**Product**
- A floor-standing six-axis painting robot that coats vehicle bodies with an electrostatic bell atomizer.
- Buyers are vehicle makers, who tender whole paint lines and order 20 to 60 robots at a time. We plan 300 a year.

**Why**
- Sills, door frames and engine bays are still sprayed by hand, in solvent vapour.
- Hoses that swing near the atomizer drip on wet paint.

**Performance**
- Reach: at least 2.8 m, level, from the base's turning axis to the tool flange.
- Payload: 15 kg at the flange, atomizer included, with its centre of mass up to 100 mm ahead of the flange and 100 mm off its axis.
- Speeds: axes 1 to 3, 115°/s; axes 4 and 5, 540°/s; axis 6, 700°/s.
- The base turns at least ±100°. The tool can point at least 120° away from the forearm's line.
- Repeatability at the flange: ±0.5 mm.
- Paint: up to 500 ml/min, charged at up to 100 kV.
- No line runs outside the arm between forearm and atomizer.

**Site**
- Ten colour lines, one solvent line and one pulsed-air line; compressed air at 6 bar.
- A separate cabinet with 400 V servo drives and 24 V.
- Solvent vapour and overspray: zone 1, protection to IEC 60079. Ready for power within 10 minutes of switching on.
- Robot safety to ISO 10218-1.
- Floor area of the stand: at most 1.1 m square. Mass with stand: at most 1,100 kg.

**Service**
- A forearm or wrist can be exchanged on site without teaching the paint paths again.

**Price**
- €60,000 for the arm with atomizer, without cabinet. Bids are compared on this figure.

**Design reasoning**

**What the arm has to hold**

The worst static case is the arm stretched out level with 15 kg at the flange. I estimate 130 kg for the upright arm, 105 kg for the forearm and 25 kg for the wrist. About axis 2 that gives (130 × 0.65 + 105 × 1.65 + 25 × 2.75 + 15 × 3.1) × 9.81 = 3.7 kN m. About axis 3 it gives (105 × 0.4 + 25 × 1.5 + 15 × 1.85) × 9.81 = 1.05 kN m. These masses also lie about 0.29 m above axis 3, so with the forearm some 20° below level this rises to √(107² + 42²) × 9.81 = 1.13 kN m.

The other cases are a 100 kV paint system beside earthed motors, and solvent vapour round everything electrical.

**Links long enough for 2.8 m**

Axis 2 stands 170 mm ahead of axis 1. The upright arm is 1,250 mm long, and the forearm is 1,750 mm long and set 283 mm above axis 3. With the upright arm 80° forward, the reach is 170 + 1,231 + 1,773 = 3,174 mm.

Axis 3 could be driven from the turret through a parallel link. That would take about 21 kg of motor and reducer off the elbow, or 260 N m off axis 2. But the link would fill the space behind the arm where air tubes and hoses run, so the motor sits in the arm's head.

**Main axes: motor against load**

Axis 2 has a 28 N m motor and a 153:1 cycloidal reducer, rated at 3.6 kN m. Holding the stretched arm would use all of that. A nitrogen balancer pulls 18 kN on a 100 mm crank and takes off 1.8 kN m, which leaves 1.9 kN m. Eighteen M12 bolts on a 130 mm circle join arm and reducer. At 70 kN preload and 0.15 friction they hold 12 kN m, against a peak of 7. A steel clamp ring under their heads shares the balancer's pull with the aluminium foot.

Axis 3 is rated at 1.23 kN m against 1.13. This is the tightest main axis, and a reason for a cast aluminium elbow housing. The upright arm is cast aluminium too, which eases axis 2. Pedestal and turret are ductile iron, where weight helps.

Axis 1 turns on an 804 mm slewing ring with 100 inside teeth. A 17-tooth pinion and a 25:1 gearbox give 4.5 kN m peak. The stretched arm's inertia is about 825 kg m², so, turret and rotor apart, it reaches 115°/s in 2.0 × 825 / 4,500 = 0.37 s.

The stretched robot's centre of mass lies 0.47 m from axis 1, beyond the stand's beams at 0.44 m. Four M16 floor anchors are therefore essential.

**A wrist that hoses can pass through**

A single cross joint would put the whole 120° into one kink of the hoses, or send them outside. I use two oblique joints, 132 mm apart, that turn against each other. With joints tilted 30°, the bend would end at 4 × 30 = 120°, with no margin. At 35° it is 140°. The gears leave a 75 mm bore, and a 30 mm PTFE liner keeps the lines off them.

The payload's centre lies at most 211 mm from the second joint. For axis 4 the lever cannot exceed 132 + 211 = 343 mm, or 50 N m against 98 rated. For axis 5 the load rises by at most 2 sin 35° × 211 + 132 sin 35° = 318 mm per radian, or 47 N m against 60; the wrist's own moving parts, about 8 kg, add some 7 N m. Axis 6 needs 15 N m against 48.

The three bodies are sand-cast aluminium, and the gears are case-hardened 16MnCr5. Straight bevel teeth are milled, lapped in pairs and mostly set with shims. That avoids special gear-cutting tools at 300 wrists a year.

**Keeping 100 kV away from the motors**

Colour changer, pump and wrist are live. In an earthed metal forearm 180 mm wide, the 50 mm colour blocks would have at most 65 mm to the skin. So the forearm itself insulates. It is a bakelite trough with a 12 mm floor and 14 mm sides. A screwed-in laminate shelf closes it to a box.

The wrist's motors stay in the earthed elbow. Each wrist shaft starts with a glass-epoxy tube that leaves 260 mm between metal ends, or 0.38 kV/mm. The rest is stainless tube. At 19 N m a shaft winds up 0.84°, which is 0.23° at axis 5. That moves the flange by up to 0.7 mm. Whether it repeats within ±0.5 mm is open; if not, the tubes must be thicker.

**Paint, air and cables**

Three blocks of four valves serve the ten colours, solvent and pulsed air. The metering pump gives 3 cm³ × 200 rpm = 600 cm³/min. Paint hoses twist inside a stainless pipe on axis 1, then ride a link chain past shoulder and elbow. Cables twist round that pipe, and cross the elbow in a corrugated conduit.

Flameproof housings for seven motors would weigh down the elbow, where axis 3 has 0.10 kN m to spare. Instead pedestal, turret, upright arm and elbow form one room, purged with clean air. Its free volume is about 500 l, so 500 l/min for 6 minutes changes the air six times. Paint hoses never enter it.

**Processes for 300 a year**

Large housings are sand-cast, with cores for the rooms and milling only at joints. The forearm is pressed in a heated mould, because hand lay-up would cost hours for every arm. Its eight M8 screws pull on bonded steel inserts, so no preload rests on plastic. Hood and arm cover are rotomoulded PA6, which needs only a cheap mould. Panels are laser-cut and rolled.

Slewing ring, reducers, motors, bearings, balancer, turbine and valves are bought. The three wrist axes and the pump use four motors of one type; only the gearhead of axis 6 differs.

**Building and exchanging**

The base is built first, then shoulder, upright arm, elbow and motors. The forearm arrives complete with wrist and paint gear. Its shafts are led onto the gearheads, and eight screws go in through plugged holes in the elbow's back. A dowel and a diamond pin locate it. The wrist's seat is bonded into the forearm in a jig, which sets length and squareness. Reamed holes and gauge pads allow the axes to be mastered again. Four knobs release the hood.

**Check against the brief**

- Reach: met, 3.17 m against 2.8.
- Payload: met on static torque at axes 2, 4 and 6. Not shown at axes 3 and 5, which keep only 8% and about 10% in hand on estimated masses: forearm and wrist must be weighed and, if too heavy, lightened before release.
- Speeds: met, for each axis alone and for axes 4 and 6 together. If these two run flat out in the same sense, an 8:1 gearhead would ask 6,130 rpm of the axis 6 motor, which has 6,000, and the sum would be limited to 1,214°/s instead of 1,240. Axis 6 therefore has a 7:1 gearhead, which keeps its motor at 5,360 rpm and leaves 48 N m against 15, but costs a second type of gearmotor. The main axes ask at most 2,930 rpm of 3,000, axis 4 4,110 and axis 5 with it 5,340 of 6,000.
- Base turn and tool angle: met, ±115° against 100° and 140° against 120°.
- Repeatability: to be tested. The slewing gearbox's 1 arcmin is 0.16 mm at 3.2 m. The forearm may sag about 2 mm under full load, an estimate that depends on the moulding's stiffness.
- Paint flow: the pump meets it with 600 ml/min. Pressure loss in the 2 mm paint tube is to be tested with thick paints.
- 100 kV: to be tested, also with overspray on the insulators and with conductive paint in the supply hoses, which lead from live valves to earth. The buyers must name their paints' resistivity, from which the leakage is to be worked out.
- Lines inside the arm beyond the forearm: met.
- Site lines and supplies: met, with twelve paint valves, 400 V motors, 24 V controls and 6 bar air.
- IEC 60079: not shown; the motors' heat in the purged room and the spark energy of the live metal must be worked out, and the purge tested. Ready for power: 6 minutes by calculation, to be confirmed on the built room.
- ISO 10218-1: missed at the stops of axes 1 to 3; the rest is to be tested. A runaway at full speed brings at least 1.7 kJ to one axis 1 buffer, which is too much for it. Before release, metal sleeves that crush, and are renewed after such a stop, must replace these buffers; shock absorbers of that size would foul the slewing ring's teeth. Over 50 mm of crush the sleeves press with at least 1.7 / 0.05 + 4.5 / 0.24 = 53 kN, the motor's push included, so the stop block, its bolts and the lugs must be strengthened; the sleeves' length may cost some of the 15° that the base has to spare. Still to be worked out are the sleeves' size and crushing force, by trial, and the strength of the block, the bolts, the lugs and the pedestal's web under them. Axis 2 needs such sleeves too: the stretched arm brings it 670 × 2.0² / 2 = 1.3 kJ, and its front buffer is only 24 mm high, so room must be made there for a longer sleeve, and the arm foot's ears and the turret's deck must be checked for the crushing force. Axis 3 has no buffers; its stops are still to be designed. The model has none of this yet: it still shows the buffers, with the stop block, bolts and lugs not strengthened.
- Stand: met, 940 mm square against 1,100. Mass: met by estimate, 885 kg against 1,100.
- Exchange without teaching: to be tested.
- Price: not costed; parts and hours must be added up against the €60,000 before any bid. Sand castings, the pressed forearm, milled bevels and the common type of wrist motor serve it.

design.py (build123d, millimetres) builds the pieces and their assembly, and ends with product, the parts list, where each made piece names the folder of its shop programs. Its other words: bodies: what moves as one, the first standing still; joins: how the copies of a body hold; joints: a tree, each at 0 in the pose drawn; loops: pins that close a linkage; couples: gears, screws, belts and cables; cables: drawn only; order: each copy with the way it comes from, and how far; show: about six seconds of the product at work; stands: false if it is held, hung or bolted down; mounted: what a wall, door or bench holds; slings: cloth or cord fast to two bodies; yearly: how many are made in a year; spec: the ratings, loads, sizes and flows of such a product; drives: what moves each axis; tools: tool points with their payload. Part 1 of 7:

FILE: design.py
"""Six-axis painting robot with a hollow triple-roll wrist, a hose chain and a bell atomizer."""
import math
from functools import cache

from build123d import *


# ---------------------------------------------------------------- axes and pose
A2_X, A2_Z = 170, 1160            # axis 2, ahead of axis 1 and above the floor
ARM_1, ARM_2 = 1250, 1750         # axis 2 to axis 3; axis 3 to the tool flange of the straight wrist
FORE_Z = 283                      # forearm's centre line above axis 3
OBLIQUE, WEDGE_LEN, HAND_LEN = 35, 132, 86
WRIST_X = ARM_2 - WEDGE_LEN - HAND_LEN
APEX = WEDGE_LEN / 2 / math.cos(math.radians(OBLIQUE))      # from either oblique joint to where their axes meet
POSE_2, POSE_3, POSE_5 = 9.5, 47.5, 87
RANGE_1, RANGE_2, OVERRUN = 115, (-63, 80), 1.5      # axes 1 and 2 meet their buffers so far past the controller's limits
DRAFT, STOCK = 1, 3               # of sand castings
LEAN = math.tan(math.radians(DRAFT))
FIT, WIDE_FIT = 0.04, 0.1         # on diameter: play of a pilot, and of a large one in a milled bore
PRESS, SNUG = 0.04, 0.03          # grip of a press fit, and of a large bearing's ring
SLIP, RETAINER = 0.02, (0.7, 2.3, 1)      # play of a slim bearing's ring that is set with retaining compound; groove depth, wall and thickness of its spiral retaining ring
RETAINER_GROOVE = RETAINER[2] + 0.05
NIP, BACKLASH = 0.1, 0.015        # by which a clamped bearing ring stands proud; by which each spur gear's teeth are thinned
DOWEL, LINK_DOWEL = (12, 30), (8, 20)      # between the castings, and under the forearm
DOWEL_SLOT = 15                   # length of the radial slot for the second dowel of each slewing race
PIN_GRIP = {3: 0.025, 8: 0.04, 12: 0.05}      # of a diamond pin's shank, x6 in a reamed hole
PLATE_EDGE, SHEET_EDGE = 0.5, 0.3      # by which cut edges that a hand meets are broken
GAUGE_PAD, GAUGE_T, GAUGE_D = 56, 5, 8     # the seats of the mastering gauge, and the holes for its pin
WASHER_T, LOCK_T, LUG_EYE_T, LUG_MOUTH = 1.6, 0.7, 1, (20, 0, 4)
CLEAR = {3: 3.4, 4: 4.5, 5: 5.5, 6: 6.6, 8: 9, 10: 11, 12: 13.5, 24: 26}
PITCH = {3: 0.5, 4: 0.7, 5: 0.8, 6: 1, 8: 1.25, 10: 1.5, 12: 1.75, 16: 2, 24: 3, 32: 1.5}

# ---------------------------------------------------------------- plinth and pedestal
PLINTH, PLINTH_Z, PLINTH_T, PLINTH_HOLE, PLINTH_DRAIN = 940, 110, 20, 560, 8
BEAM_W, BEAM_WALL, BEAM_LEN, ANCHOR_X = 60, 4, 820, 370
PAD, PAD_T, FOOT_R, STUD_LEN, NUT_H, THIN_NUT_H = 90, 20, 455, 130, 21.5, 12
PED_R, PED_Z, PED_TOP, PED_WALL = 416, 160, 662, 9
WEB_Z, WEB_T, RIM_R, RIM_T = 628, 12, 356, 26
LEDGE_R, LEDGE_T, BOTTOM_R, BOTTOM_T = 380, 12, 405, 3
RIB_R, RIB_TOP_R, RIB_TOP, RIB_HALF, RIB_WALL, RIB_FLOOR, RIB_BLEND = 498, 449, 622, 87, 14, 16, 14
PANEL_T, PANEL_HALF, PANEL_Z, PANEL_EDGE = 2, 172, 298, 10
ACCESS_PANEL, FRONT_PANEL, LOWER_PANEL = (PANEL_Z, 650, 3), (PANEL_Z + 4, 570, 2), (170, PANEL_Z, 2)      # bottom, top, rows of screws
PANEL_LIFT = 0.03                 # of a screw's head on a rolled panel
SOCKET_X, SOCKET_Z, SOCKET_T, SOCKET_PITCH, SOCKET_HALF = 421, 230, 6, 42, 119
GUIDE_D, GUIDE_LEN = 190, 110
SLEW_R, SLEW_RACE, SLEW_H, SLEW_TOP = 402, 356, 50, 724
SLEW_M, SLEW_TEETH, PINION_TEETH, PINION_W, PINION_Z = 6, 100, 17, 50, 670
DRIVE_1_X = SLEW_M * (SLEW_TEETH - PINION_TEETH) / 2
DRIVE_1_D, DRIVE_1_FLANGE, DRIVE_1_LEN, ECCENTRIC = 170, 204, 130, 0.25
DRIVE_1_RING, DRIVE_1_GRIP = 188, WEB_T - 2                                  # the gearbox's bolt circle, and the web where it is faced for their washers
STOP_R, STOP_Z, STOP_BLOCK, STOP_GRIP = 240, 676, (70, 80, 80), 60           # the line of axis 1's buffers; their block, and what its bolts clamp of it
STOP_LUG, STOP_LUG_T, STOP_GUSSET, STOP_SKEW = 68, 14, 60, 35                # the lugs that they meet, whose outer gussets turn away from the ring's teeth
SPLINE = (8, 42, 48, 8)           # ISO 14: teeth, root, tip, width

# ---------------------------------------------------------------- turret
TURRET_R, TURRET_Z, DECK, SEAT, TURRET_WALL, DECK_T = 410, 730, 993, 995, 9, 12
FLOOR_Z, FLOOR_R, FLOOR_BACK = 744, 308, -200              # the last: a ledge for the stop block cuts off the floor's opening
DECK_RIB_X, DECK_RIB_Y, DECK_RIB_Z, DECK_RIB_T = -160, -78, 850, 10
SHROUD_R, SHROUD_AT, SHROUD_WAY, SHROUD_LEAN = 553, (25, 113), -78, 1.2
REAR_R, FRONT_R = 450, 2600
STEP_X, STEP_Z = -285, 930
HOOD_R, HOOD_Y, HOOD_FRONT, HOOD_EDGE, HOOD_WALL = 205, -172, 388, 14, 10
BOSS_R, WALL_Y, WALL_T = 195, -105, 30
TRUNNION, TRUNNION_D, TRUNNION_Y, LUG_T = (-345, 990), 25, 15, 22
BALANCER_W, BALANCER_H, BALANCER_BACK, BALANCER_FRONT = 190, 104, 90, 265
CRANK_R, CRANK_D, CRANK_SHANK, TRUNNION_SHANK = 100, 30, 38, 20
CRANK_BEARING, CRANK_BUSH, TRUNNION_BUSH = 42, 36, (28, 20)
CRANK_ANGLE = math.atan2(TRUNNION[1] - A2_Z, TRUNNION[0] - A2_X)
CRANK = (CRANK_R * math.cos(CRANK_ANGLE), CRANK_R * math.sin(CRANK_ANGLE))
BUFFER_R, BUFFER_H, TALL_BUFFER_H, BUFFER_PAD, BUFFER_Z = 30, 24, 50, 68, 1015
BUFFER_X = (2, 352)                                        # of axis 2, behind and ahead of the arm's foot
BRACKET_T, BULKHEAD_X = 4, -215
PIPE_D, PIPE_WALL, PIPE_BEND, PIPE_FOOT, PIPE_END, HANGER_X = 70, 2, 280, 140, 403, 285
COMB_Z, COMB_T, COMB_R, COMB_RING, COMB_GROMMET = 590, 6, 82, 60, (32, 36)

REDUCER_2 = dict(flange=318, rim=28, body=264, back=55, out=220, high=46, recess=0, bolt=12, bolts=16, ring=292, out_bolt=12, out_bolts=18, out_ring=130, back_bolt=8, back_ring=224, shaft=35, ratio=153)
REDUCER_3 = dict(flange=210, rim=18, body=170, back=36, out=140, high=28, recess=3, bolt=8, bolts=12, ring=190, out_bolt=12, out_bolts=10, out_ring=86, back_bolt=6, back_ring=150, shaft=22, ratio=153)
MOTOR_1 = dict(d=128, stator=190, brake=40, encoder=36, encoder_d=70, shaft=22, out=40, square=130, corners=165, plate=12, pilot=110, bolt=8, ring=145)
MOTOR_2 = dict(d=172, stator=145, brake=42, encoder=30, encoder_d=76, shaft=35, out=44, square=180, corners=232, plate=18, pilot=114.3, bolt=12, ring=200)
MOTOR_3 = dict(d=128, stator=125, brake=32, encoder=28, encoder_d=70, shaft=22, out=34, square=130, corners=165, plate=12, pilot=110, bolt=8, ring=145)
MOTOR_W = dict(d=68, stator=105, brake=32, encoder=26, encoder_d=50, shaft=11, out=12)
ADAPTER_1, ADAPTER_2, ADAPTER_3, SUN_1 = 6, 14, 12, dict(back=30)
GEARHEAD_D, GEARHEAD_LEN, GEARHEAD_PILOT, GEARHEAD_RING, GEARHEAD_RATIO, TWIST_RATIO = 70, 72, 46, 58, 8, 7      # the last for axis 6, whose motor turns with axis 4 as well
DRIVE_1_RATIO = 25

# ---------------------------------------------------------------- arm 1: z from axis 2 along the arm
ARM_HALF, ARM_FRONT, ARM_BACK, ARM_BACK_LEAN, ARM_Z, ARM_TOP, ARM_WALL = 165, 126, -118, 1.5, 243, 1122, 10
ARM_FLOOR, ARM_WINDOW, SKIRT_Y, SKIRT_Z = 22, 108, -135, 211
FOOT_DISC, FOOT_Y, FOOT_FLANGE, EYE_W = 130, (-63, -19), 25, 30
CLAMP_R, CLAMP_BORE, CLAMP_LOBE, CLAMP_T, CLAMP_FLOOR = 86, 46, 34, 15, 4      # radii, thickness, and what stays under the bolts' heads
HEAD_R, HEAD_Y, NECK = 105, (-104, 128), 88
ELBOW_BEARING = (100, 125, 13)    # 61820
COVER_WALL, GROOVE_Y, GROOVE_W, GROOVE_Z, COVER_FLANGE = 4, 157, 11, (475, 683, 891), 6
COVER_SIDE = ((ARM_FRONT, 258, 6), (266, 304, 22), (256, 620, 300), (240, 778, 40), (153, 960, 40), (145, 1102, 8), (ARM_FRONT, 1102, 6))
CARRIER_T, CARRIER_HALF = 6, 128
REAR_GAP, REAR_T = 18, 6
BOX_Y, BOX_T, MOUNT_T = 335, 2, 10
JUNCTION, JUNCTION_WALL, CONDUIT_D = (138, 115, 90), 8, 72
LINK_PITCH, LINK_H, LINK_W, LINK_PLATE, LINK_FOOT, CHAIN_Y = 95, 70, 125, 6, 15, 190
LOWER_START, LOWER_ANGLES = (-30, 1040), (82, 51, 24, 25, 43, 68, 88, 110, 127, 112)
UPPER_START, UPPER_ANGLES = (-112, 898), (92, 100, 95, 78, 56, 36, 17, 2, -12, -34, -POSE_3)

# ---------------------------------------------------------------- arm 2: x from axis 3 along the forearm
CHEEK_R, CHEEK_Y, ELBOW_Z, ELBOW_TOP, ELBOW_X, ELBOW_WALL, ELBOW_EDGE = 104, 134, 126, 497, 280, 10, 20
CAP_D, CAP_T, FLANGE_T, SPIGOT_D, CHEEK_RING = 156, 2, 14, 112, 134
LID_Z, LID_T, LID, CORED_EDGE = 491, 3, (-10, 250, 115), 1.5
PLATE_T, PLATE_HALF, PLATE_Z, SHELF_Z, SHELF_T = 12, 126, (154, 473), 402, 4
FORE_HALF, FORE_WALL, FORE_END, NOSE_X, SEAM_Z, CARRIER_X = 90, 12, 1345, 1262, 304, (538, 1192)
MOUTH_TAPER = 1.5                 # the draft of the openings at the forearm's ends
MOUTH_DRAFT = math.tan(math.radians(MOUTH_TAPER))
LIP = ((ELBOW_X, 424), (600, 396), (1150, 385), (NOSE_X + 1, 322))      # the top of the walls that rise inside the hood
SIDE_WALL, LIP_LEAN, FLARE_LEAN = 14, math.tan(math.radians(0.6)), math.tan(math.radians(0.85))
ROOF_X, ROOF_FLARE = (385, LIP[1][0]), 1.4      # between these a roof closes the forearm's waist to a box, which widens backward for the mould's slide
NOSE_BORE, NOSE_FLOOR, NOSE_LEN, INSERT = 164, 10, 80, (13, 17, 4)      # the bonded metal at both ends
ROOT_FILLET = 5                   # inside, between the forearm's flange and its sides and floor
TRIM_R = 10.5                     # the router's corners
SEAM = ((ELBOW_X - 60, 426, 0), (ELBOW_X, 426, 0), (491, 347, TRIM_R), (566, 347, TRIM_R), (574, 322, TRIM_R), (600, SEAM_Z, TRIM_R))      # on the right side
# x, right, left, bottom, top, lower radius, upper radius
FORE_ROWS = ((ELBOW_X, -165, 165, 126, 446, 22, 14), (305, -165, 165, 126, 446, 22, 14), (500, -90, 90, 195, 372, 34, 14), (620, -90, 90, 195, 372, 46, 20),
             (1200, -90, 90, 193, 373, 80, 44), (NOSE_X, -90, 90, 193, 373, 88, 88), (FORE_END, -90, 90, 193, 373, 88, 88))
HOOD_ROWS = ((256, -165, 165, 272, 497, 12, 24), (305, -165, 165, 272, 497, 12, 24), (368, -141, 141, 272, 580, 12, 30), (382, -135.5, 135.5, 272, 593, 12, 30), (400, -128.5, 128.5, 272, 598, 12, 30),
             (500, -90, 90, 272, 598, 12, 30), (1085, -90, 90, 272, 598, 12, 30), (1108, -90, 90, 272, 594, 12, 30), (1130, -90, 90, 272, 583, 12, 30), (1270, -90, 90, 272, 490, 12, 30))
BULGE_ROWS = ((260, 40, 330, 307, 470, 16, 22), (440, 40, 330, 307, 470, 16, 22), (462, 30, 316, 307, 472, 16, 22), (650, 0, 50, 307, 512, 16, 22))
HOOD_T, HOOD_NOTCH, KNOB_X, KNOB_Z = 4, 92, (649, 1148), 315
SHAFT_R, SHAFT_ANGLES, SHAFT_D, SHAFT_BORE, HEX, COUPLING = 60, (0, 75, -75), 30, 20, 13, (26, 30)
SHAFT_FROM, SHAFT_TO, END_PLAY, PUMP_X, PUMP_AXIS = 298, 1303, 3, 1090, (-45, 360)
STEEL_SHAFT_D, INSULATOR_LEN, GLUE_GAP, HEX_PLAY = 25, 320, 0.2, 0.12
PAINT_Z, PAINT_T, BLOCK_X, BLOCK_Y, BLOCK, COLOURS, BLOCK_VALVES, COLOUR_PITCH = 307, 16, 680, 10, 50, 12, 4, 28
END_T, TIE_RODS, TIE_ROD_LEN = 8, ((-17, 38), (17, 22)), 370

# ---------------------------------------------------------------- wrist: z along the body's axis, from the nearer oblique joint
WRIST_R, SEAM_R, BORE_R, HAND_R = 90, 92.5, 37.5, 65
CASE_BACK, CASE_FLOOR, CASE_FRONT = FORE_END - WRIST_X, -160, -74
MAIN_BEARING, SLEEVE_BEARING, CORE_BEARING, HAND_BEARING, RACE_W = (150, 166), (110, 126), (80, 96), (90, 106), 8
NUT_THREAD, NUT_PITCH, NUT_LEN, NUT_RELIEF, NUT_RIM = 172, 1, 7, 1.6, 3
COLLAR_R, SHOULDER_R, SEAM_GAP = 77.5, 80.5, 0.3
SEAM_RACE = SEAM_GAP + NUT_RIM + NUT_LEN       # the oblique bearing begins here
COLLAR_NIP = 0.3                               # by which that bearing stands proud of its collar, so that the tie ring always clamps it
COLLAR_END, COLLAR_BORE, HUB_R, HUB_Z, HUB_RACE, POCKET_Z = SEAM_RACE + RACE_W, 61, 59.5, 26, 31, 36
NECK_END, CORE_RACE, HAND_END, SOCKET_DEPTH = -108, -84, 64, 18
SPUR_M, SUN_TEETH, RING_TEETH, SPUR_W = 1.5, 63, 97, 12
GEAR_4_Z, GEAR_5_Z, GEAR_6_Z = -128, -143.6, -157.8
NEEDLE, SHIM, CLIP = (20, 26, 16), (20, 28, 1), (12, 23, 1.3)                                                           # bore, outside, width
CARTRIDGE_D, CARTRIDGE_SEAT, CARTRIDGE_BACK, BEVEL_SHIM = 34, 32, -223, 0.3
LINER_R, LINER_WALL, CUFF_LEN, CUFF_LIP, FUNNEL_LEN = 15, 2, 16, 6, 50
GUARD_R, GUARD_WALL, GUARD_BEND, GUARD_LEG, WEDGE_BACK = 34.5, 3, 39, 42, (8, 76)                                       # the last: centre and radius of the wedge's inside
WIPER_W, WIPER_R = 6, 86
NECK_RIM_R, NECK_RIM = 83, 2.5    # the first body's rim over the wiper has a land, so that it fills in the mould
LIP_SEAL, NUT_SEAL_Z, CAP_SEAL_Z = (3, 5), 3, 0.2      # wall and width of the rotary seals, and where they begin in a ring nut and in the seal cap
NECK_TOP, NECK_SEAT = CASE_FRONT + NUT_RIM + WIPER_W, CASE_FRONT - NUT_LEN + SEAM_RACE
INNER_TEETH, OUTER_TEETH, TIE_TEETH = 36, 48, 68
SEAM_CONE, MID_CONE = 90 - OBLIQUE / 2, 90 - OBLIQUE
BEVEL_ANGLE, BEVEL_TIP, BEVEL_PLAY = 25, 0.8, 0.008      # pressure angle; in modules, the stub teeth's addendum and by how much each is thinned
KNEE, KNEE_ANGLE, KNEE_R, GUN_THREAD, NOSE_THREAD, NOSE_Z, NOSE_END, TURBINE_END = 68, 60, 90, 120, 154, 84, 290, 262
SNOUT_R, SNOUT_END, SNOUT_SEAL, JETS, JET_D = 16, NOSE_END + 12.5, (20, 2), 16, 0.8


# ================================================================ frames
TO_LEFT, TO_RIGHT, AHEAD, ASTERN, DOWN = Rot(-90, 0, 0), Rot(90, 0, 0), Rot(0, 90, 0), Rot(0, -90, 0), Rot(180, 0, 0)      # turn z to +y, -y, +x, -x, -z
UP = Location()


def spin(angle):
    return Rot(0, 0, angle)


def way(place, axis=(0, 0, 1)):
    """The direction that an axis of a frame has."""
    return (place * Pos(*axis)).position - place.position


ARM = Pos(A2_X, 0, A2_Z) * Rot(0, POSE_2, 0)
FORE = ARM * Pos(0, 0, ARM_1) * Rot(0, POSE_3, 0)
WRIST = FORE * Pos(WRIST_X, 0, FORE_Z) * AHEAD
BENT = way(Rot(0, OBLIQUE, 0) * spin(POSE_5) * Rot(0, -2 * OBLIQUE, 0) * spin(-POSE_5) * Rot(0, OBLIQUE, 0))
POSE_4 = -math.degrees(math.atan2(BENT.Y, BENT.X))
BODY_1 = WRIST * spin(POSE_4)
SEAM_1 = BODY_1 * Rot(0, OBLIQUE, 0)
WEDGE_1 = SEAM_1 * spin(POSE_5)
WEDGE = WEDGE_1 * Rot(0, -OBLIQUE, 0)
WEDGE_2 = WEDGE * Pos(0, 0, WEDGE_LEN) * Rot(0, -OBLIQUE, 0)
SEAM_2 = WEDGE_2 * spin(-POSE_5)
BODY_3 = SEAM_2 * Rot(0, OBLIQUE, 0)
NOSE = Pos(0, 0, KNEE) * Rot(0, KNEE_ANGLE, 0)
REAR = Pos(ARM_BACK, 0, ARM_Z) * Rot(0, ARM_BACK_LEAN, 0)
SHROUD = Pos(*SHROUD_AT, TURRET_Z) * spin(SHROUD_WAY) * Rot(0, -SHROUD_LEAN, 0)


# ================================================================ sketches and features
def outline(*points, on=Plane.XZ):
    """A face through corners (u, v); a third number rounds the corner, or, if negative, chamfers it."""
    spots, edges, ends = [Vector(p[0], p[1]) for p in points], [], []
    for k, p in enumerate(points):
        here, size = spots[k], p[2] if len(p) > 2 else 0
        a, b = (spots[k - 1] - here).normalized(), (spots[(k + 1) % len(spots)] - here).normalized()
        half = math.radians(a.get_angle(b)) / 2
        back = size / math.tan(half) if size > 0 else -size
        ends.append((here + a * back, here + b * back))
        if size > 0:
            edges.append(Edge.make_three_point_arc(ends[-1][0], here + (a + b).normalized() * (size / math.sin(half) - size), ends[-1][1]))
        elif size < 0:
            edges.append(Edge.make_line(*ends[-1]))
    edges += [Edge.make_line(p[1], q[0]) for p, q in zip(ends, ends[1:] + ends[:1]) if (p[1] - q[0]).length > 1e-6]
    face = Face(Wire(edges))
    return on * (face if face.normal_at().Z > 0 else -face)


def oblong(u0, u1, v0, v1, r=0, on=Plane.XY):
    return outline((u0, v0, r), (u1, v0, r), (u1, v1, r), (u0, v1, r), on=on)


def disc(r, on=Plane.XY):
    return Face(Wire.make_circle(r, on))


def hexagon(flats, on=Plane.XY):
    return outline(*[polar(flats / math.sqrt(3), 30 + 60 * k) for k in range(6)], on=on)


def polar(r, angle):
    return r * math.cos(math.radians(angle)), r * math.sin(math.radians(angle))


def side(y):
    """The upright plane at y, with x and z as its axes."""
    return Plane.XZ.offset(-y)


def level(z):
    return Plane.XY.offset(z)


def across(x):
    """The upright plane at x, with y and z as its axes."""
    return Plane.YZ.offset(x)


def block(x0, x1, y0, y1, z0, z1):
    return Solid.make_box(x1 - x0, y1 - y0, z1 - z0, Plane((x0, y0, z0)))


def rod(r, z0, z1, at=UP):
    return at * Solid.make_cylinder(r, z1 - z0, level(z0))


def turned(*points):
    """The solid that an outline of (radius, z) sweeps about z."""
    return Solid.revolve(outline(*points), 360, Axis.Z)


def prism(face, length):
    return Solid.extrude(face, face.normal_at() * length)


def drafted(face, ahead, behind=0):
    """A face pulled to one or both sides of the parting, with draft."""
    parts = [Solid.extrude_taper(f, f.normal_at() * length, DRAFT) for f, length in ((face, ahead), (-face, behind)) if length]
    return parts[0] if len(parts) == 1 else parts[0].fuse(parts[1]).solid()


def capped(r, z0, z1, at=UP):
    """A round boss of a casting that parts at y = 0: its end stands at z1 or more, and has draft."""
    return at * (rod(r, z0, z1 + 3) & drafted(oblong(-2 * r, 2 * r, z0 - 20, z1 + r * LEAN, 0, side(0)), r + 1, r + 1)).solid()


def touch(centre, r, point, hand):
    """Where the tangent from a point meets a circle."""
    dx, dy = point[0] - centre[0], point[1] - centre[1]
    u, v = polar(r, math.degrees(math.atan2(dy, dx) + hand * math.acos(r / math.hypot(dx, dy))))
    return centre[0] + u, centre[1] + v


def strip(points, t, r, on):
    """The section of a sheet t thick that lies left of a line through the points, bent at the inner radius r."""
    spots = [Vector(*p) for p in points]
    ways = [(b - a).normalized() for a, b in zip(spots, spots[1:])]
    near, far = [], []
    for p, a, b in zip(spots, ways[:1] + ways, ways + ways[-1:]):
        turn, q = a.cross(b).Z, p + Vector(-a.Y - b.Y, a.X + b.X) * (t / (1 + a.dot(b)))
        near.append((p.X, p.Y, 0 if abs(turn) < 1e-9 else r + t * (turn > 0)))
        far.append((q.X, q.Y, 0 if abs(turn) < 1e-9 else r + t * (turn < 0)))
    return outline(*near, *far[::-1], on=on)


def flowing(rows, wall=0):
    """A link's skin, lofted along x through rounded sections; with a wall, the room inside it."""
    def section(a, b, x):
        slopes = [(q - p) / (b[0] - a[0]) for p, q in zip(a[1:], b[1:])]
        sizes, corners, root = [size + slope * (x - a[0]) for size, slope in zip(a[1:], slopes)], [], math.sqrt(2)
        for y, z, i, k in ((0, 2, -1, -1), (1, 2, 1, -1), (1, 3, 1, 1), (0, 3, -1, 1)):
            u, v, diagonal = (wall * math.hypot(1, slope) for slope in (slopes[y], slopes[z], (i * slopes[y] + k * slopes[z]) / root))
            corners.append((sizes[y] - i * u, sizes[z] - k * v, sizes[z + 2] - (u + v - root * diagonal) / (2 - root)))
        return outline(*corners, on=across(x)).outer_wire()

    sections = [section(*rows[:2], rows[0][0] + wall)]
    for a, b, c in zip(rows, rows[1:], rows[2:]):
        sections += [section(a, b, b[0] - 2), section(b, c, b[0] + 2)] if wall else [section(a, b, b[0])]
    return Solid.make_loft([*sections, section(*rows[-2:], rows[-1][0] - wall)], ruled=True)


def pitch_circle(d, count, z=0, start=0, face=UP):
    return [spin(start + 360 * k / count) * Pos(d / 2, 0, z) * face for k in range(count)]


def sunk(places, depth):
    return [p * Pos(0, 0, -depth) for p in places]


def moved(frame, places):
    return [frame * p for p in places]


holes = []      # the hole table: each hole as it is cut, for the machines' programs


def hole(places, d, depth, through=True, thread=0, counterbore=None, countersink=0, reamed=False):
    """Drilled holes, sunk along -z from each place. A blind one ends in the drill's point; a thread lies over a deeper core hole."""
    core = round(d - thread, 1) if thread else d
    deep = depth + (1.5 if through else 3 * thread)
    mouth = [(counterbore[0] / 2, 1.5), (counterbore[0] / 2, -counterbore[1]), (d / 2, -counterbore[1])] if counterbore else \
        [(countersink / 2, 1.5), (countersink / 2, 0), (d / 2, (d - countersink) / 2)] if countersink else [(d / 2, 1.5)]
    end = [(d / 2, -deep), (0, -deep)] if through else [(d / 2, -depth), *[(core / 2, -depth), (core / 2, -deep)] * bool(thread), (0, -deep - 0.3 * core)]
    with Locations(*places):
        add(turned((0, 1.5), *mouth, *end), mode=Mode.SUBTRACT)
    holes.extend(dict(place=p, d=d, core=core, depth=depth, deep=deep, through=through, pitch=thread, counterbore=counterbore, countersink=countersink, reamed=reamed) for p in places)


def clearance(places, m, depth, **mouth):
    hole(places, CLEAR[m], depth, **mouth)


def tap(places, m, depth, through=False):
    hole(places, m, depth, through, PITCH[m])


def dowel_holes(places, d, depth, through=False):
    hole(places, d, depth, through, reamed=True)


def flipped(places):
    return [p * DOWN for p in places]


def xyz(v):
    return [round(c, 6) for c in (v.position if isinstance(v, Location) else v)]


def thread(male, d, pitch, z0, z1, at=UP):
    return [{"male": male, "d": d, "pitch": pitch, "from": xyz(at * Pos(0, 0, z0)), "to": xyz(at * Pos(0, 0, z1))}]


def female(places, m, depth):
    return [t for p in places for t in thread(False, m, PITCH[m], 0, -depth, p)]


def spur_points(module, teeth, internal=False):
    """Involute flanks, tooth by tooth; for an internal gear, the shape of its hole, with a gap on +x."""
    r = module * teeth / 2
    base = r * math.cos(math.radians(20))
    low, high = (r - 0.9 * module, r + 1.25 * module) if internal else (r - 1.25 * module, r + module)

    def involute(radius):
        a = math.acos(min(1, base / radius))
        return math.tan(a) - a
    width = math.pi * module / 2 + BACKLASH * (1 if internal else -1)
    radii = [low, (low + r) / 2, r, (2 * r + high) / 3, (r + 2 * high) / 3, high] if internal else [low, max(base, (low + r) / 2), r, (r + high) / 2, high]
    flank = [(radius, math.degrees(width / 2 / r + involute(r) - involute(radius))) for radius in radii]
    if teeth < 30:
        tip, deep = 0.2 * module, 1.05 * module      # the hob's rounded corner leaves a fillet at the root
        corner = width / 2 + deep * math.tan(math.radians(20)) + tip / math.cos(math.radians(20))
        rolls = [(deep * u / v, deep * u / v + u, r - deep - v) for u, v in (polar(tip, angle) for angle in (90, 60, 42, 30))]
        flank[:1] = [(math.hypot(x, y), math.degrees((corner + roll) / r - math.atan2(x, y))) for roll, x, y in rolls]
    return [polar(radius, 360 * k / teeth + hand * half) for k in range(teeth) for hand in (-1, 1) for radius, half in flank[::-hand]]


def cut_teeth(module, teeth, z0, z1):
    extrude(disc(module * (teeth / 2 + 2), level(z0)) - outline(*spur_points(module, teeth), on=level(z0)), z1 - z0, dir=(0, 0, 1), mode=Mode.SUBTRACT)


def bevel_module(cone, teeth):
    """The module of a bevel gear, for each mm of distance from its apex."""
    return 2 * math.sin(math.radians(cone)) / teeth


def tip_cone(cone, teeth):
    """Fall of a bevel gear's tips below its apex, for each mm of radius."""
    return 1 / math.tan(math.radians(cone) + BEVEL_TIP * bevel_module(cone, teeth))


def bevel_flank(cone, teeth, height):
    """The spherical involute, at a height in modules over the pitch cone: across the gap and upward, in a section square to that cone 1 mm from the apex."""
    pitch, module = math.radians(cone), bevel_module(cone, teeth)
    base, here = math.asin(math.sin(pitch) * math.cos(math.radians(BEVEL_ANGLE))), pitch + height * module

    def involute(angle):
        return math.acos(math.cos(angle) / math.cos(base)) / math.sin(base) - math.acos(math.tan(base) / math.tan(angle))
    half = (math.pi / 2 + BEVEL_PLAY) / teeth + involute(here) - involute(pitch)
    point = way(Rot(0, cone - 90, 0), (math.sin(here) * math.cos(half), math.sin(here) * math.sin(half), -math.cos(here)))
    return Vector(point.Y, point.Z) / point.X


def bevel_gap(cone, teeth, distance):
    """The edges of a tooth gap at a distance from the apex: a flank, the round root, the other flank, and the line over them."""
    right = [bevel_flank(cone, teeth, BEVEL_TIP * share) * distance for share in (-1, -0.5, 0, 0.6, 1.2)]
    left, slope = [Vector(-p.X, p.Y) for p in right], right[0] - bevel_flank(cone, teeth, -0.99 * BEVEL_TIP) * distance
    edges = [Edge.make_spline(right), Edge.make_tangent_arc(right[0], slope, left[0]), Edge.make_spline(left), Edge.make_line(left[-1], right[-1])]
    return [Rot(0, 90 - cone, 0) * (across(distance) * edge) for edge in edges]


def cut_bevel(cone, teeth, r0, r1, at=UP, phase=0):
    """Straight involute bevel teeth between two radii, below their apex, which is the origin of at. Each pair is lapped together after hardening."""
    slant = 1 / math.sin(math.radians(cone))
    gap = Solid.make_loft([Wire(bevel_gap(cone, teeth, distance)) for distance in (r0 * slant - 3, r1 * slant + 3)], ruled=True)
    add([at * spin(phase + 360 * (k + 0.5) / teeth) * gap for k in range(teeth)], mode=Mode.SUBTRACT)


def drum(r, z):
    """Radius of a drafted drum at a height z above its foot."""
    return r - z * LEAN


def on_drum(r, z0, angle, z):
    """A place on a drafted drum, looking outward."""
    return spin(angle) * Pos(drum(r, z - z0), 0, z) * Rot(0, 90 - DRAFT, 0)


def drum_face(r, z0, angle):
    """The half of a drafted drum that looks toward an angle."""
    return spin(angle - 80) * Face.revolve(Edge.make_line((r, 0, z0), (drum(r, 700), 0, z0 + 700)), 160, Axis.Z)


def deburred(sheet, t):
    """A bent sheet with its cut edges broken on both sides."""
    with BuildPart() as cover:
        add(sheet)
        cuts = cover.faces().filter_by(lambda f: f.geom_type == GeomType.PLANE and 2 * f.area / f.outer_wire().length < t)
        chamfer(cuts.edges().filter_by(GeomType.LINE).filter_by(lambda e: e.length > 5 * t), SHEET_EDGE)
    return cover.part


def rolled(surface, cutter, broken=SHEET_EDGE):
    """The rolled panel that lies on a surface within a cutter; its outline is broken on both sides."""
    face = (surface & cutter).faces()[0]
    outward = face.normal_at().dot(Vector(face.center().X, face.center().Y)) > 0
    panel = Solid.thicken(face, PANEL_T if outward else -PANEL_T)
    return panel.fillet(broken, [edge for skin in panel.faces().sort_by(SortBy.AREA)[-2:] for edge in skin.outer_wire().edges()])


def on_face(face, x, z):
    """The place on a face of the turret's right side at x and z, looking outward."""
    point, normal = face.find_intersection_points(Axis((x, 0, z), (0, -1, 0)))[0]
    return Location(Plane(point, z_dir=normal if normal.Y < 0 else -normal))


def gate(place):
    """The frame in which a bundle's strands are laid out where it passes a place along its z."""
    along = way(place).normalized()
    beside = Vector(0, 1, 0) if abs(along.Y) < 0.8 else Vector(1, 0, 0)
    return Location(Plane(place.position, beside - along * beside.dot(along), along))


def chain(frame, start, angles):
    """The place of each link of a hose chain."""
    places, (x, z) = [], start
    for angle in angles:
        places.append(frame * Pos(x, CHAIN_Y, z) * Rot(0, -angle, 0))
        dx, dz = polar(LINK_PITCH, angle)
        x, z = x + dx, z + dz
    return places


# ================================================================ hole patterns; each place is where a screw's head bears
QUARTERS, CORNERS = [spin(90 * k) for k in range(4)], [spin(45 + 90 * k) for k in range(4)]
PANEL_ANGLE = math.degrees(math.asin((PANEL_HALF - PANEL_EDGE) / PED_R))
PEDESTAL_PANELS = [("Front panel", UP, FRONT_PANEL), ("Lower panel", UP, LOWER_PANEL), *[("Access panel", q, ACCESS_PANEL) for q in QUARTERS[1:]]]
PEDESTAL_GAUGE, GAUGE_SCREWS = on_drum(PED_R, PED_Z, 0, 608), [Pos(x, 0, GAUGE_T) for x in (-17, 17)]
BOTTOM_SCREWS = pitch_circle(2 * LEDGE_R + 24, 16, PED_Z - BOTTOM_T, 11.25, DOWN)
RIB_SCREWS = [Pos(428, y, RIB_TOP + PANEL_T) for y in (-72.5, 72.5)]
SOCKETS = spin(180) * Pos(SOCKET_X, 0, SOCKET_Z) * Rot(0, 90 - DRAFT, 0)
SOCKET_SCREWS = [Pos(x, y, SOCKET_T) for x in (-42, 42) for y in (10 - SOCKET_HALF, SOCKET_HALF - 10)]
SOCKET_PLACES = [Pos(0, SOCKET_PITCH * (k - 2), SOCKET_T) for k in range(5)]
GUIDE_SCREWS = pitch_circle(GUIDE_D + 24, 4, WEB_Z + 8, 45)
PEDESTAL_EARTH, TURRET_EARTH = Pos(-200, -120, WEB_Z - WEB_T) * DOWN, Pos(120, -200, DECK - DECK_T) * DOWN * spin(-100)
DRIVE_1 = Pos(DRIVE_1_X, 0, WEB_Z)
DRIVE_1_PILOT = Pos(0, ECCENTRIC, 0)
DRIVE_1_BOLTS, DRIVE_1_TAPS = (moved(DRIVE_1_PILOT, pitch_circle(DRIVE_1_RING, count, z, 22.5, DOWN)) for count, z in ((8, -DRIVE_1_GRIP), (24, 0)))
MOTOR_1_SEAT = Pos(0, 0, -DRIVE_1_LEN) * spin(180)
SLEW_BOLTS = pitch_circle(770, 24, PED_TOP + SLEW_H, 7.5)
TURRET_BOLTS = pitch_circle(666, 18, PED_TOP + 6, 0, DOWN)[1:]      # driven from below, through holes in the pedestal's web; none stands over the gearbox
SLEW_GRIP = SLEW_TOP - PED_TOP - 6
JACKET_SCREWS = pitch_circle(2 * TURRET_R - 14, 20, TURRET_Z, 0, DOWN)      # under the turret's rim; a cloth jacket against overspray is hooked on their heads
SLEW_DOWELS, TURRET_DOWELS = pitch_circle(770, 2, PED_TOP), pitch_circle(666, 2, SLEW_TOP, 10, DOWN)
SHOULDER_DOWELS = [Pos(x, -205, SEAT) for x in (-130, 300)]
SHOULDER_PORTS = {40: Pos(0, -240, SEAT), 8.5: Pos(325, -245, SEAT)}      # by diameter: the cables' way in, by which the purge air leaves, and the purge tube's
SHOULDER_GAUGE_R, ELBOW_GAUGE_R = 227, 96
SHOULDER_BOLTS = [Pos(x, y, SEAT - 20) * DOWN for x, y in ((-180, -200), (-60, -200), (-100, -375), (170, -378), (345, -295), (350, -200), (110, -125), (230, -125))]      # round the seat's rim
BUFFER_SEATS = [Pos(x, sum(FOOT_Y) / 2, BUFFER_Z) for x in BUFFER_X]
STOP = Pos(-STOP_R, 0, SLEW_TOP)
STOP_BOLTS = [Pos(x, y, -STOP_GRIP) * DOWN for x in (-20, 20) for y in (-25, 25)]
STOP_BUFFERS = [Pos(0, k * STOP_BLOCK[1] / 2, STOP_Z - SLEW_TOP) * face for k, face in ((1, TO_LEFT), (-1, TO_RIGHT))]
SHOULDER_FRAME = Pos(A2_X, WALL_Y, A2_Z) * TO_LEFT
TURRET_PANEL, HOSE_PANEL = (45, 150, 736, 974), (93.5, 148, 744, 944)      # angle, half width, bottom, top
HOSE_HOLE = (20, 118, 838, 922)
BRACKET_SCREWS = [Pos(x, y, DECK + BRACKET_T) for x, y in ((-85, 200), (-85, 270), (45, 200), (45, 270))]
BULKHEAD_SCREWS = [Pos(BULKHEAD_X + 32, y, DECK + BRACKET_T) for y in (215, 305)]
BULKHEAD_HOLES = [(y, z) for z in (1043, 1067, 1091) for y in (221, 247, 273, 299)] + [(260, 1115)]
# The strands that each wall seal grips: across, up, diameter
HOSE_SEATS = [(k % 4 - 1.5, k // 4 - 1) for k in range(COLOURS)] + [(0, 2)]
HOSE_LINES = [(12 * u, 12 * v, 9) for u, v in HOSE_SEATS]
AIR_LINES = [(8, 4, 12), (-8, 4, 12), (0, -10, 8)]      # working air, purge air, bearing air
UPPER_LINES = [(0, 0, 10), *[(*polar(12.5, 360 * k / 7), d) for k, d in ((0, 10), (2, 10), (3, 10), (5, 10), (1, 6), (4, 6), (6, 6))]]
BUS_LINES, FEED_LINES = ([(0, 0, d), (12.5, 0, 10), (-12.5, 0, 10)] for d in (6, 12))
GUN_LINES, PILOT_LINES = [(0, 8, 12), (-10, -2, 7), (10, -2, 7), (-4, -10, 6), (4, -10, 3), (0, -2, 3)], [(0, 0, 14)]
BOTTOM_PORT, BOTTOM_SEAL, TUBE_SEAL = Pos(-90, -220, PED_Z), 44, 40
PIPE_BUSH_D, PIPE_BUSH_T = 80, 7
PIPE_BUSH_SCREWS = pitch_circle(PIPE_BUSH_D + 20, 3, PED_Z - BOTTOM_T - PIPE_BUSH_T, 0, DOWN)
RESERVOIR, RESERVOIR_R, RESERVOIR_H, RESERVOIR_SCREWS = Pos(-110, 240, PED_Z), 103, 370, pitch_circle(120, 3, -BOTTOM_T, 0, DOWN)
PURGE_INLET, INLET_SCREWS = Pos(130, -280, PED_Z), [Pos(x, 0, -BOTTOM_T) * DOWN for x in (-35, 35)]
SEAL_SQUEEZE, THIN_SQUEEZE = 1.3, 0.9      # on the radius of a wall seal, and of one with little rubber round its strands
PIPE, PIPE_Z = spin(HOSE_PANEL[0] + math.degrees(math.asin(sum(HOSE_HOLE[:2]) / 2 / TURRET_R))), sum(HOSE_HOLE[2:]) / 2      # x toward the hose panel's opening
HOSE_GATE, HANGER_SCREWS = PIPE * Pos(PIPE_END, 0, PIPE_Z) * AHEAD, [Pos(HANGER_X - 18, y, DECK - DECK_T - BRACKET_T) * DOWN for y in (-50, 50)]
COMB_PORTS = [spin(-20 - 45 * k) * Pos(COMB_RING, 0, COMB_Z) for k in range(4)]
HOSE_PORTS, HOSE_GROMMET, TUBE_GROMMET = [Pos(BULKHEAD_X, y, z) * ASTERN for y, z in BULKHEAD_HOLES], (10, 14), (40, 44)      # bore, and hole in the plate
DECK_GLAND, ARM_GLAND = Pos(160, 128, DECK) * spin(90), Pos(0, 118, ARM_Z - FOOT_FLANGE) * DOWN
GLAND_PORTS, GLAND_SCREWS = [Pos(x, 0, 0) for x in (-32, 32)], [Pos(x, y, 8) for x in (-58, 58) for y in (-27, 27)]
LUG_Y = BALANCER_W / 2 + 3
TRUNNIONS = [Pos(TRUNNION[0], TRUNNION_Y + k * BALANCER_W / 2, TRUNNION[1]) * face for k, face in ((1, TO_LEFT), (-1, TO_RIGHT))]
LOWER_CHAIN, UPPER_CHAIN = chain(UP, LOWER_START, LOWER_ANGLES), chain(ARM, UPPER_START, UPPER_ANGLES)
LINK_SCREWS = [Pos(LINK_PITCH / 2, 2 * LINK_PLATE, z) * TO_LEFT for z in (-16, 16)]
LINK_GRIP = 2 * LINK_PLATE + LINK_FOOT


def panel_screws(bottom, top, rows):
    pitch = (top - bottom - 2 * PANEL_EDGE) / (rows - 1)
    return sunk([on_drum(PED_R, PED_Z, k * PANEL_ANGLE, bottom + PANEL_EDGE + n * pitch) for k in (-1, 0, 1) for n in range(rows) if k or n in (0, rows - 1)], -PANEL_T - PANEL_LIFT)


def left_panel_screws(angle, half, z0, z1):
    swing = math.degrees(math.asin((half - 12) / TURRET_R))
    return sunk([on_drum(TURRET_R, TURRET_Z, angle + k * swing, z) for k in (-1, 1) for z in (z0 + 14, z1 - 12)], -PANEL_T)


def reducer_bolts(r):
    return pitch_circle(r["ring"], r["bolts"], r["rim"], 180 / r["bolts"])


def output_holes(r):
    return pitch_circle(r["out_ring"], r["out_bolts"], r["high"] - r["recess"], 180 / r["out_bolts"])


def back_holes(r):
    return pitch_circle(r["back_ring"], 4, -r["back"], 0, DOWN)


def motor_bolts(m):
    return pitch_circle(m["ring"], 4, -m["plate"], 45, DOWN)

# ================================================================ plinth and pedestal
def plinth_plan():
    return (oblong(-PLINTH / 2, PLINTH / 2, -PLINTH / 2, PLINTH / 2, 10) - disc(PLINTH_HOLE / 2)).face()


def make_plinth_plate():
    with BuildPart() as plate:
        extrude(plinth_plan(), PLINTH_T)
        chamfer(plate.faces().filter_by(Axis.Z).edges(), PLATE_EDGE)
        hole([c * Pos(FOOT_R, 0, PLINTH_T) for c in CORNERS], PLINTH_DRAIN, PLINTH_T)      # they drain the foot pads' threads
    return plate.part


def make_plinth_beam():
    with BuildPart() as beam:
        with BuildSketch(Plane.YZ):
            RectangleRounded(BEAM_W, PLINTH_Z - PLINTH_T, 2 * BEAM_WALL)
            RectangleRounded(BEAM_W - 2 * BEAM_WALL, PLINTH_Z - PLINTH_T - 2 * BEAM_WALL, BEAM_WALL, mode=Mode.SUBTRACT)
        extrude(amount=BEAM_LEN / 2, both=True)
        hole([Pos(ANCHOR_X, 0, (PLINTH_T - PLINTH_Z) / 2) * DOWN], 18, BEAM_WALL)      # for an M16 floor anchor with a plate washer, reached from the open end
    return beam.part


def make_foot_pad():
    with BuildPart() as pad:
        extrude(oblong(-PAD / 2, PAD / 2, -PAD / 2, PAD / 2, 4), PAD_T)
        tap([Pos(0, 0, PAD_T)], 24, PAD_T, True)
    return pad.part


def stop_lug():
    """On the pedestal's web, with two gussets behind it; a buffer of the turret's stop block meets its face."""
    face, half, foot, top = -STOP_BLOCK[1] / 2 - TALL_BUFFER_H, STOP_LUG / 2, WEB_Z - 1, STOP_Z + STOP_LUG / 2
    back, toe = face - STOP_LUG_T, face - STOP_LUG_T - STOP_GUSSET
    with BuildPart() as lug:
        plan = outline((half - WEB_T, back, 4), (half - WEB_T, toe, 3), (half, toe, 3), (half, face, 5),
                       (-half, face, 3), (STOP_SKEW - half, toe, 3), (STOP_SKEW + WEB_T - half, toe, 3), (STOP_LUG_T + 5 - half, back, 4), on=level(foot))
        add(drafted(plan, top - foot))
        extrude(outline((back - 6, top + 1), (toe - 1, WEB_Z + 6), (toe - 1, top + 1), on=Plane.YZ), STOP_LUG, both=True, mode=Mode.SUBTRACT)
    return spin(RANGE_1 + OVERRUN) * Pos(-STOP_R, 0, 0) * lug.part


@cache
def pedestal_outer(stock=0):
    """The drum with its four open ribs, each of which takes a levelling stud."""
    top, rise = PED_TOP + stock, RIB_TOP - PED_Z
    with BuildPart() as rib:
        extrude(outline((380, PED_Z), (RIB_R, PED_Z), (RIB_TOP_R, RIB_TOP, 4), (380, RIB_TOP)), RIB_HALF, both=True)
        extrude(outline((-RIB_HALF, PED_Z), (RIB_HALF, PED_Z), (drum(RIB_HALF, rise), RIB_TOP), (-drum(RIB_HALF, rise), RIB_TOP), on=Plane.YZ), RIB_R, mode=Mode.INTERSECT)
        floor, pocket = PED_Z + RIB_FLOOR, drum(RIB_HALF, RIB_FLOOR) - RIB_WALL
        extrude(outline((-pocket, floor, 6), (pocket, floor, 6), (drum(pocket, rise), floor + rise), (-drum(pocket, rise), floor + rise), on=Plane.YZ), RIB_R, mode=Mode.SUBTRACT)
    with BuildPart() as outer:
        revolve(outline((0, PED_Z), (PED_R, PED_Z), (drum(PED_R, top - PED_Z), top, 7), (RIM_R + 2, top), (RIM_R, WEB_Z, 2), (0, WEB_Z)), Axis.Z)
        with Locations(*CORNERS):
            add(rib.part)
        roots = outer.edges().filter_by(lambda e: e.bounding_box().size.Z > rise - 1 and math.hypot(e.center().X, e.center().Y) < PED_R and abs(e.center().Y) > RIB_HALF)
        fillet(roots, RIB_BLEND)
        add(spin(180) * drafted(oblong(380, drum(SOCKET_X, PED_Z - SOCKET_Z), -SOCKET_HALF - 5, SOCKET_HALF + 5, 4, level(PED_Z)), SOCKET_Z + 58 - PED_Z))
        add([stop_lug(), stop_lug().mirror(Plane.XZ)])
        if stock:
            add(DRIVE_1 * DRIVE_1_PILOT * turned((0, -1), (DRIVE_1_FLANGE / 2 + 1, -1), (DRIVE_1_FLANGE / 2, stock), (0, stock)))
    return outer.part


@cache
def pedestal_room(stock=0):
    """The inside, its windows and the bores in the web."""
    inner, under = PED_R - PED_WALL, PED_TOP - RIM_T
    with BuildPart() as room:
        revolve(outline((0, PED_Z - 1), (LEDGE_R, PED_Z - 1), (LEDGE_R, PED_Z + LEDGE_T, 2), (drum(inner, LEDGE_T), PED_Z + LEDGE_T, 4),
                        (drum(inner, under - PED_Z), under, 4), (RIM_R + 14, under, 4), (RIM_R + 10, WEB_Z - WEB_T, 6), (0, WEB_Z - WEB_T)), Axis.Z)
        add([q * prism(oblong(24 - PANEL_HALF, PANEL_HALF - 24, bottom + 24, min(top - 24, WEB_Z - 22), 20, across(340)), 100) for _, q, (bottom, top, _) in PEDESTAL_PANELS])
        add(SOCKETS * prism(oblong(-28, 28, 17 - SOCKET_HALF, SOCKET_HALF - 17, 10, level(-40)), 45))
        add(rod(GUIDE_D / 2 - stock, WEB_Z - 20, WEB_Z + 10))
        add(rod(DRIVE_1_D / 2 - stock, -20, 10, DRIVE_1 * DRIVE_1_PILOT))
    return room.part


def make_pedestal():
    with BuildPart() as pedestal:
        add(pedestal_outer(STOCK))
        add([pedestal_room(), rod(PED_R, PED_TOP, PED_TOP + 10) - rod(RIM_R, PED_TOP, PED_TOP + 10), rod(DRIVE_1_FLANGE / 2 + 2, 0, 10, DRIVE_1 * DRIVE_1_PILOT)], mode=Mode.SUBTRACT)
        tap(sunk(SLEW_BOLTS, SLEW_H), 12, RIM_T, True)
        add(rod(DRIVE_1_FLANGE / 2 + 1.5, -WEB_T - 1, -DRIVE_1_GRIP, DRIVE_1 * DRIVE_1_PILOT), mode=Mode.SUBTRACT)
        clearance(flipped(sunk(moved(DRIVE_1, DRIVE_1_BOLTS), DRIVE_1_GRIP)), 8, DRIVE_1_GRIP)
        tap(sunk(GUIDE_SCREWS, 8), 6, WEB_T, True)
        dowel_holes(SLEW_DOWELS, DOWEL[0], DOWEL[1] / 2 + 1)
        hole([Pos(p.position.X, p.position.Y, WEB_Z) for p in TURRET_BOLTS], 22, WEB_T)
        tap(sunk(BOTTOM_SCREWS, BOTTOM_T), 6, LEDGE_T, True)
        tap(sunk(moved(PEDESTAL_GAUGE, GAUGE_SCREWS), GAUGE_T), 4, PED_WALL, True)
        tap([PEDESTAL_EARTH], 6, WEB_T, True)
        clearance([c * Pos(FOOT_R, 0, PED_Z + RIB_FLOOR) for c in CORNERS], 24, RIB_FLOOR)
        tap(sunk([c * p for c in CORNERS for p in RIB_SCREWS], PANEL_T), 5, 10)
        seats = sunk([q * p for _, q, panel in PEDESTAL_PANELS for p in panel_screws(*panel)], PANEL_T)
        tap([p for p in seats if p.position.Z < WEB_Z], 5, PED_WALL, True)
        tap([p for p in seats if p.position.Z > WEB_Z], 5, 9)
        tap(sunk(moved(SOCKETS, SOCKET_SCREWS), SOCKET_T), 6, 11)
    return pedestal.part


def rib_cover_bent():
    foot = RIB_R - (RIB_R - RIB_TOP_R) * 2 / (RIB_TOP - PED_Z)
    with BuildPart() as cover:
        extrude(strip([(412, RIB_TOP), (RIB_TOP_R, RIB_TOP), (foot, PED_Z + 2)], PANEL_T, 2, Plane.XZ), RIB_HALF, both=True)
        extrude(outline((-RIB_HALF, PED_Z), (RIB_HALF, PED_Z), (80, RIB_TOP - 10), (80, RIB_TOP + 5), (-80, RIB_TOP + 5), (-80, RIB_TOP - 10), on=Plane.YZ), RIB_R + 10, mode=Mode.INTERSECT)
        clearance(RIB_SCREWS, 5, PANEL_T)
    return cover.part


def make_rib_cover():
    return deburred(rib_cover_bent(), PANEL_T)


def pedestal_panel(bottom, top, rows):
    with BuildPart() as panel:
        add(rolled(drum_face(PED_R, PED_Z, 0), prism(oblong(-PANEL_HALF, PANEL_HALF, bottom, top, 12, Plane.YZ), 500)))
        clearance(panel_screws(bottom, top, rows), 5, PANEL_T)
    return panel.part


def make_access_panel():
    return pedestal_panel(*ACCESS_PANEL)


def make_front_panel():
    return pedestal_panel(*FRONT_PANEL)


def make_lower_panel():
    return pedestal_panel(*LOWER_PANEL)


def make_bottom_plate():
    """Shuts the purged pedestal from below."""
    with BuildPart() as plate:
        extrude(disc(BOTTOM_R, level(PED_Z - BOTTOM_T)), BOTTOM_T)
        clearance(BOTTOM_SCREWS, 6, BOTTOM_T)
        hole([BOTTOM_PORT], BOTTOM_SEAL, BOTTOM_T)
        hole([Pos(0, 0, PED_Z)], PIPE_BUSH_D, BOTTOM_T)
        tap(sunk(PIPE_BUSH_SCREWS, PIPE_BUSH_T), 6, BOTTOM_T, True)
        clearance(moved(RESERVOIR, RESERVOIR_SCREWS) + moved(PURGE_INLET, INLET_SCREWS), 6, BOTTOM_T)
    return plate.part


def make_pipe_bush():
    """The hose pipe's foot turns in it; purge air seeps outward through the narrow gap."""
    bore, seat, under = PIPE_D / 2 + 0.3, PIPE_BUSH_D / 2 - 0.3, PED_Z - BOTTOM_T
    with BuildPart() as bush:
        revolve(outline((bore, under - PIPE_BUSH_T, -1), (59, under - PIPE_BUSH_T, -1), (59, under), (seat, under), (seat, under + 23, -1), (bore, under + 23, -1)), Axis.Z)
        clearance(PIPE_BUSH_SCREWS, 6, PIPE_BUSH_T)
    return bush.part


def make_gauge_pad():
    """A seat for the gauge with which an axis is mastered."""
    with BuildPart() as pad:
        extrude(oblong(-GAUGE_PAD / 2, GAUGE_PAD / 2, -GAUGE_PAD / 2, GAUGE_PAD / 2, 3), GAUGE_T)
        clearance(GAUGE_SCREWS, 4, GAUGE_T, countersink=9)
        dowel_holes([Pos(0, 0, GAUGE_T)], GAUGE_D, GAUGE_T, True)
    return pad.part


def make_connector_plate():
    with BuildPart() as plate:
        extrude(oblong(-52, 52, -SOCKET_HALF, SOCKET_HALF, 6), SOCKET_T)
        clearance(SOCKET_SCREWS, 6, SOCKET_T)
        tap(SOCKET_PLACES, 32, SOCKET_T, True)      # M32 x 1.5 entries to IEC 60423
    return plate.part


def make_media_guide():
    """A funnel in the web's middle, in which the cables twist round the hose pipe."""
    r = (GUIDE_D - 0.2) / 2
    with BuildPart() as guide:
        revolve(outline((r - 10, WEB_Z + 8, -4), (r + 22, WEB_Z + 8, -1), (r + 22, WEB_Z), (r, WEB_Z), (r, WEB_Z - GUIDE_LEN, -1), (r - 10, WEB_Z - GUIDE_LEN, -4)), Axis.Z)
        clearance(GUIDE_SCREWS, 6, 8)
    return guide.part


def race_dowel_seats(places):
    """Each race is ordered with a hole, which places it, and opposite that a radial slot, which only clocks it."""
    (first, second), r, depth = flipped(places), DOWEL[0] / 2, DOWEL[1] / 2 + 2
    dowel_holes([first], DOWEL[0], depth)
    extrude(second * oblong(-DOWEL_SLOT / 2, DOWEL_SLOT / 2, -r, r, r), -depth, mode=Mode.SUBTRACT)


def make_slew_outer():
    with BuildPart() as ring:
        revolve(outline((SLEW_RACE, PED_TOP), (SLEW_R, PED_TOP, -1), (SLEW_R, PED_TOP + SLEW_H, -2), (SLEW_RACE, PED_TOP + SLEW_H), (SLEW_RACE, 701), (SLEW_RACE + 10, 691), (SLEW_RACE, 681)), Axis.Z)
        clearance(SLEW_BOLTS, 12, SLEW_H)
        race_dowel_seats(SLEW_DOWELS)
    return ring.part


def make_slew_inner():
    r = SLEW_RACE - 0.1
    with BuildPart() as ring:
        revolve(outline((280, PED_TOP + 6), (r, PED_TOP + 6), (r, 681), (r + 10, 691), (r, 701), (r, SLEW_TOP), (280, SLEW_TOP)), Axis.Z)
        extrude(outline(*spur_points(SLEW_M, SLEW_TEETH, True), on=level(PED_TOP)), 100, mode=Mode.SUBTRACT)
        clearance(TURRET_BOLTS, 12, SLEW_GRIP)
        race_dowel_seats(TURRET_DOWELS)
    return ring.part


def spline_points():
    """Round the teeth of the straight-sided spline; its roots lie inside the round on which it centres."""
    teeth, root, tip, width = SPLINE
    tooth = ((root / 2 - 2, -width / 2), (tip / 2, -width / 2), (tip / 2, width / 2), (root / 2 - 2, width / 2))
    return [tuple((spin(360 * k / teeth) * Pos(*p)).position)[:2] for k in range(teeth) for p in tooth]


def slew_pinion_blank():
    r = SLEW_M * (PINION_TEETH / 2 + 1)
    return turned((SPLINE[1] / 2, 0, -1), (r, 0, -1), (r, PINION_W, -1), (SPLINE[1] / 2, PINION_W, -1))


def make_slew_pinion():
    with BuildPart() as pinion:
        add(slew_pinion_blank())
        cut_teeth(SLEW_M, PINION_TEETH, 0, PINION_W)
        extrude(outline(*spline_points(), on=Plane.XY), PINION_W, mode=Mode.SUBTRACT)
    return pinion.part


def make_end_washer():
    with BuildPart() as washer:
        extrude(disc(28), 6)
        clearance([Pos(0, 0, 6)], 12, 6)
    return washer.part


# ================================================================ turret
def turret_hull(inset, z0, z1):
    """The turret's drafted plan: round on the left, swollen on the right round the axis 2 motor."""
    cut = inset + (z0 - TURRET_Z) * LEAN
    r, rear, front = TURRET_R - cut, REAR_R - cut, FRONT_R - cut
    rear_x, front_x = REAR_R - TURRET_R, TURRET_R - FRONT_R
    corner = (front_x + math.sqrt(front ** 2 - rear ** 2), -rear)
    with BuildPart() as hull:
        with BuildSketch(level(z0)) as plan:
            with BuildLine():
                ThreePointArc((r, 0), (0, r), (-r, 0))
                RadiusArc((-r, 0), (rear_x, -rear), -rear)
                Line((rear_x, -rear), corner)
                RadiusArc(corner, (r, 0), -front)
            make_face()
        add(drafted((level(z0) * plan.sketch_local).face(), z1 - z0))
        add(rod(SHROUD_R - inset, -100, 800, SHROUD * spin(180)), mode=Mode.INTERSECT)
    return hull.part.solid()


def turret_sink(grow):
    """What is cut from the deck: the step at the back, and the trough in which the balancer swings."""
    z, x, half = STEP_Z - grow, STEP_X + 1.4 * grow, LUG_Y + 3 + grow
    with BuildPart() as sink:
        extrude(outline((-500, z), (x + z - SEAT, z, 12 + grow), (x + 20, SEAT + 20), (-500, SEAT + 20)), 500, both=True)
        add(Solid.extrude_taper(oblong(-520, -40 + grow, TRUNNION_Y - half, TRUNNION_Y + half, 15, level(z - 34)), Vector(0, 0, 142), -2))
    return sink.part


@cache
def turret_outer(stock=0):
    with BuildPart() as whole:
        add(turret_hull(0, TURRET_Z, SEAT + stock))
        fillet(whole.edges().filter_by(lambda e: e.center().X > 350 and e.center().Y < -280 and e.bounding_box().size.Z > 200), HOOD_EDGE)
    with BuildPart() as left:
        add(whole.part & block(-500, 500, HOOD_Y, 500, 0, DECK))
        fillet(left.faces().sort_by(Axis.Z)[-1].edges().filter_by(GeomType.LINE, reverse=True), 16)
    with BuildPart() as outer:
        add([left.part, whole.part & block(-500, 500, -500, HOOD_Y, 0, 1100)])
        add(drafted(oblong(60, 280, HOOD_Y - 10, WALL_Y + 2, 5, level(DECK - 1)), SEAT + stock - DECK + 1))
        add(turret_sink(0), mode=Mode.SUBTRACT)
        revolve(outline((0, SLEW_TOP - stock), (SLEW_RACE - 4, SLEW_TOP - stock), (SLEW_RACE - 2, TURRET_Z + 1), (0, TURRET_Z + 1)), Axis.Z)
        with Locations(*BUFFER_SEATS):
            add(drafted(oblong(-BUFFER_PAD / 2, BUFFER_PAD / 2, -BUFFER_PAD / 2, BUFFER_PAD / 2, 6, level(DECK - 2 - BUFFER_Z)), BUFFER_Z - DECK + 2))
        for k in (1, -1):
            y, (x, z) = TRUNNION_Y + k * (LUG_Y + LUG_T / 2 + 1), TRUNNION
            lug = prism(outline((x - 34, STEP_Z - 36), (x + 110, STEP_Z - 36), (x + 100, z - 2), (x + 20, z + 26, 24), (x - 26, z + 26, 24), on=side(y + 20)), 40)
            add(lug & drafted(oblong(x - 60, x + 130, y - LUG_T / 2 - 1, y + LUG_T / 2 + 1, 0, level(STEP_Z - 36)), 140))
    return outer.part


def left_window(angle, half, z0, z1):
    return spin(angle) * prism(oblong(26 - half, half - 26, z0 + 18, z1 - 14, 18, across(340)), 100)


def deck_rib():
    """From the trough to the front wall; it carries the deck under the shoulder's inner edge and beside both buffers."""
    under, edge = DECK - DECK_T, DECK_RIB_T / 2
    flank = [(edge, DECK_RIB_Z, 3), (edge + (under - DECK_RIB_Z) * LEAN, under, 5), (20, under), (20, DECK)]
    with BuildPart() as rib:
        extrude(outline(*flank, *[(-y, *rest) for y, *rest in flank[::-1]], on=across(DECK_RIB_X)), TURRET_R - DECK_RIB_X)
        extrude(outline((DECK_RIB_X, DECK_RIB_Z), (DECK_RIB_X + 110, DECK_RIB_Z), (DECK_RIB_X, STEP_Z - 40)), 20, both=True, mode=Mode.SUBTRACT)
    return Pos(0, DECK_RIB_Y, 0) * rib.part
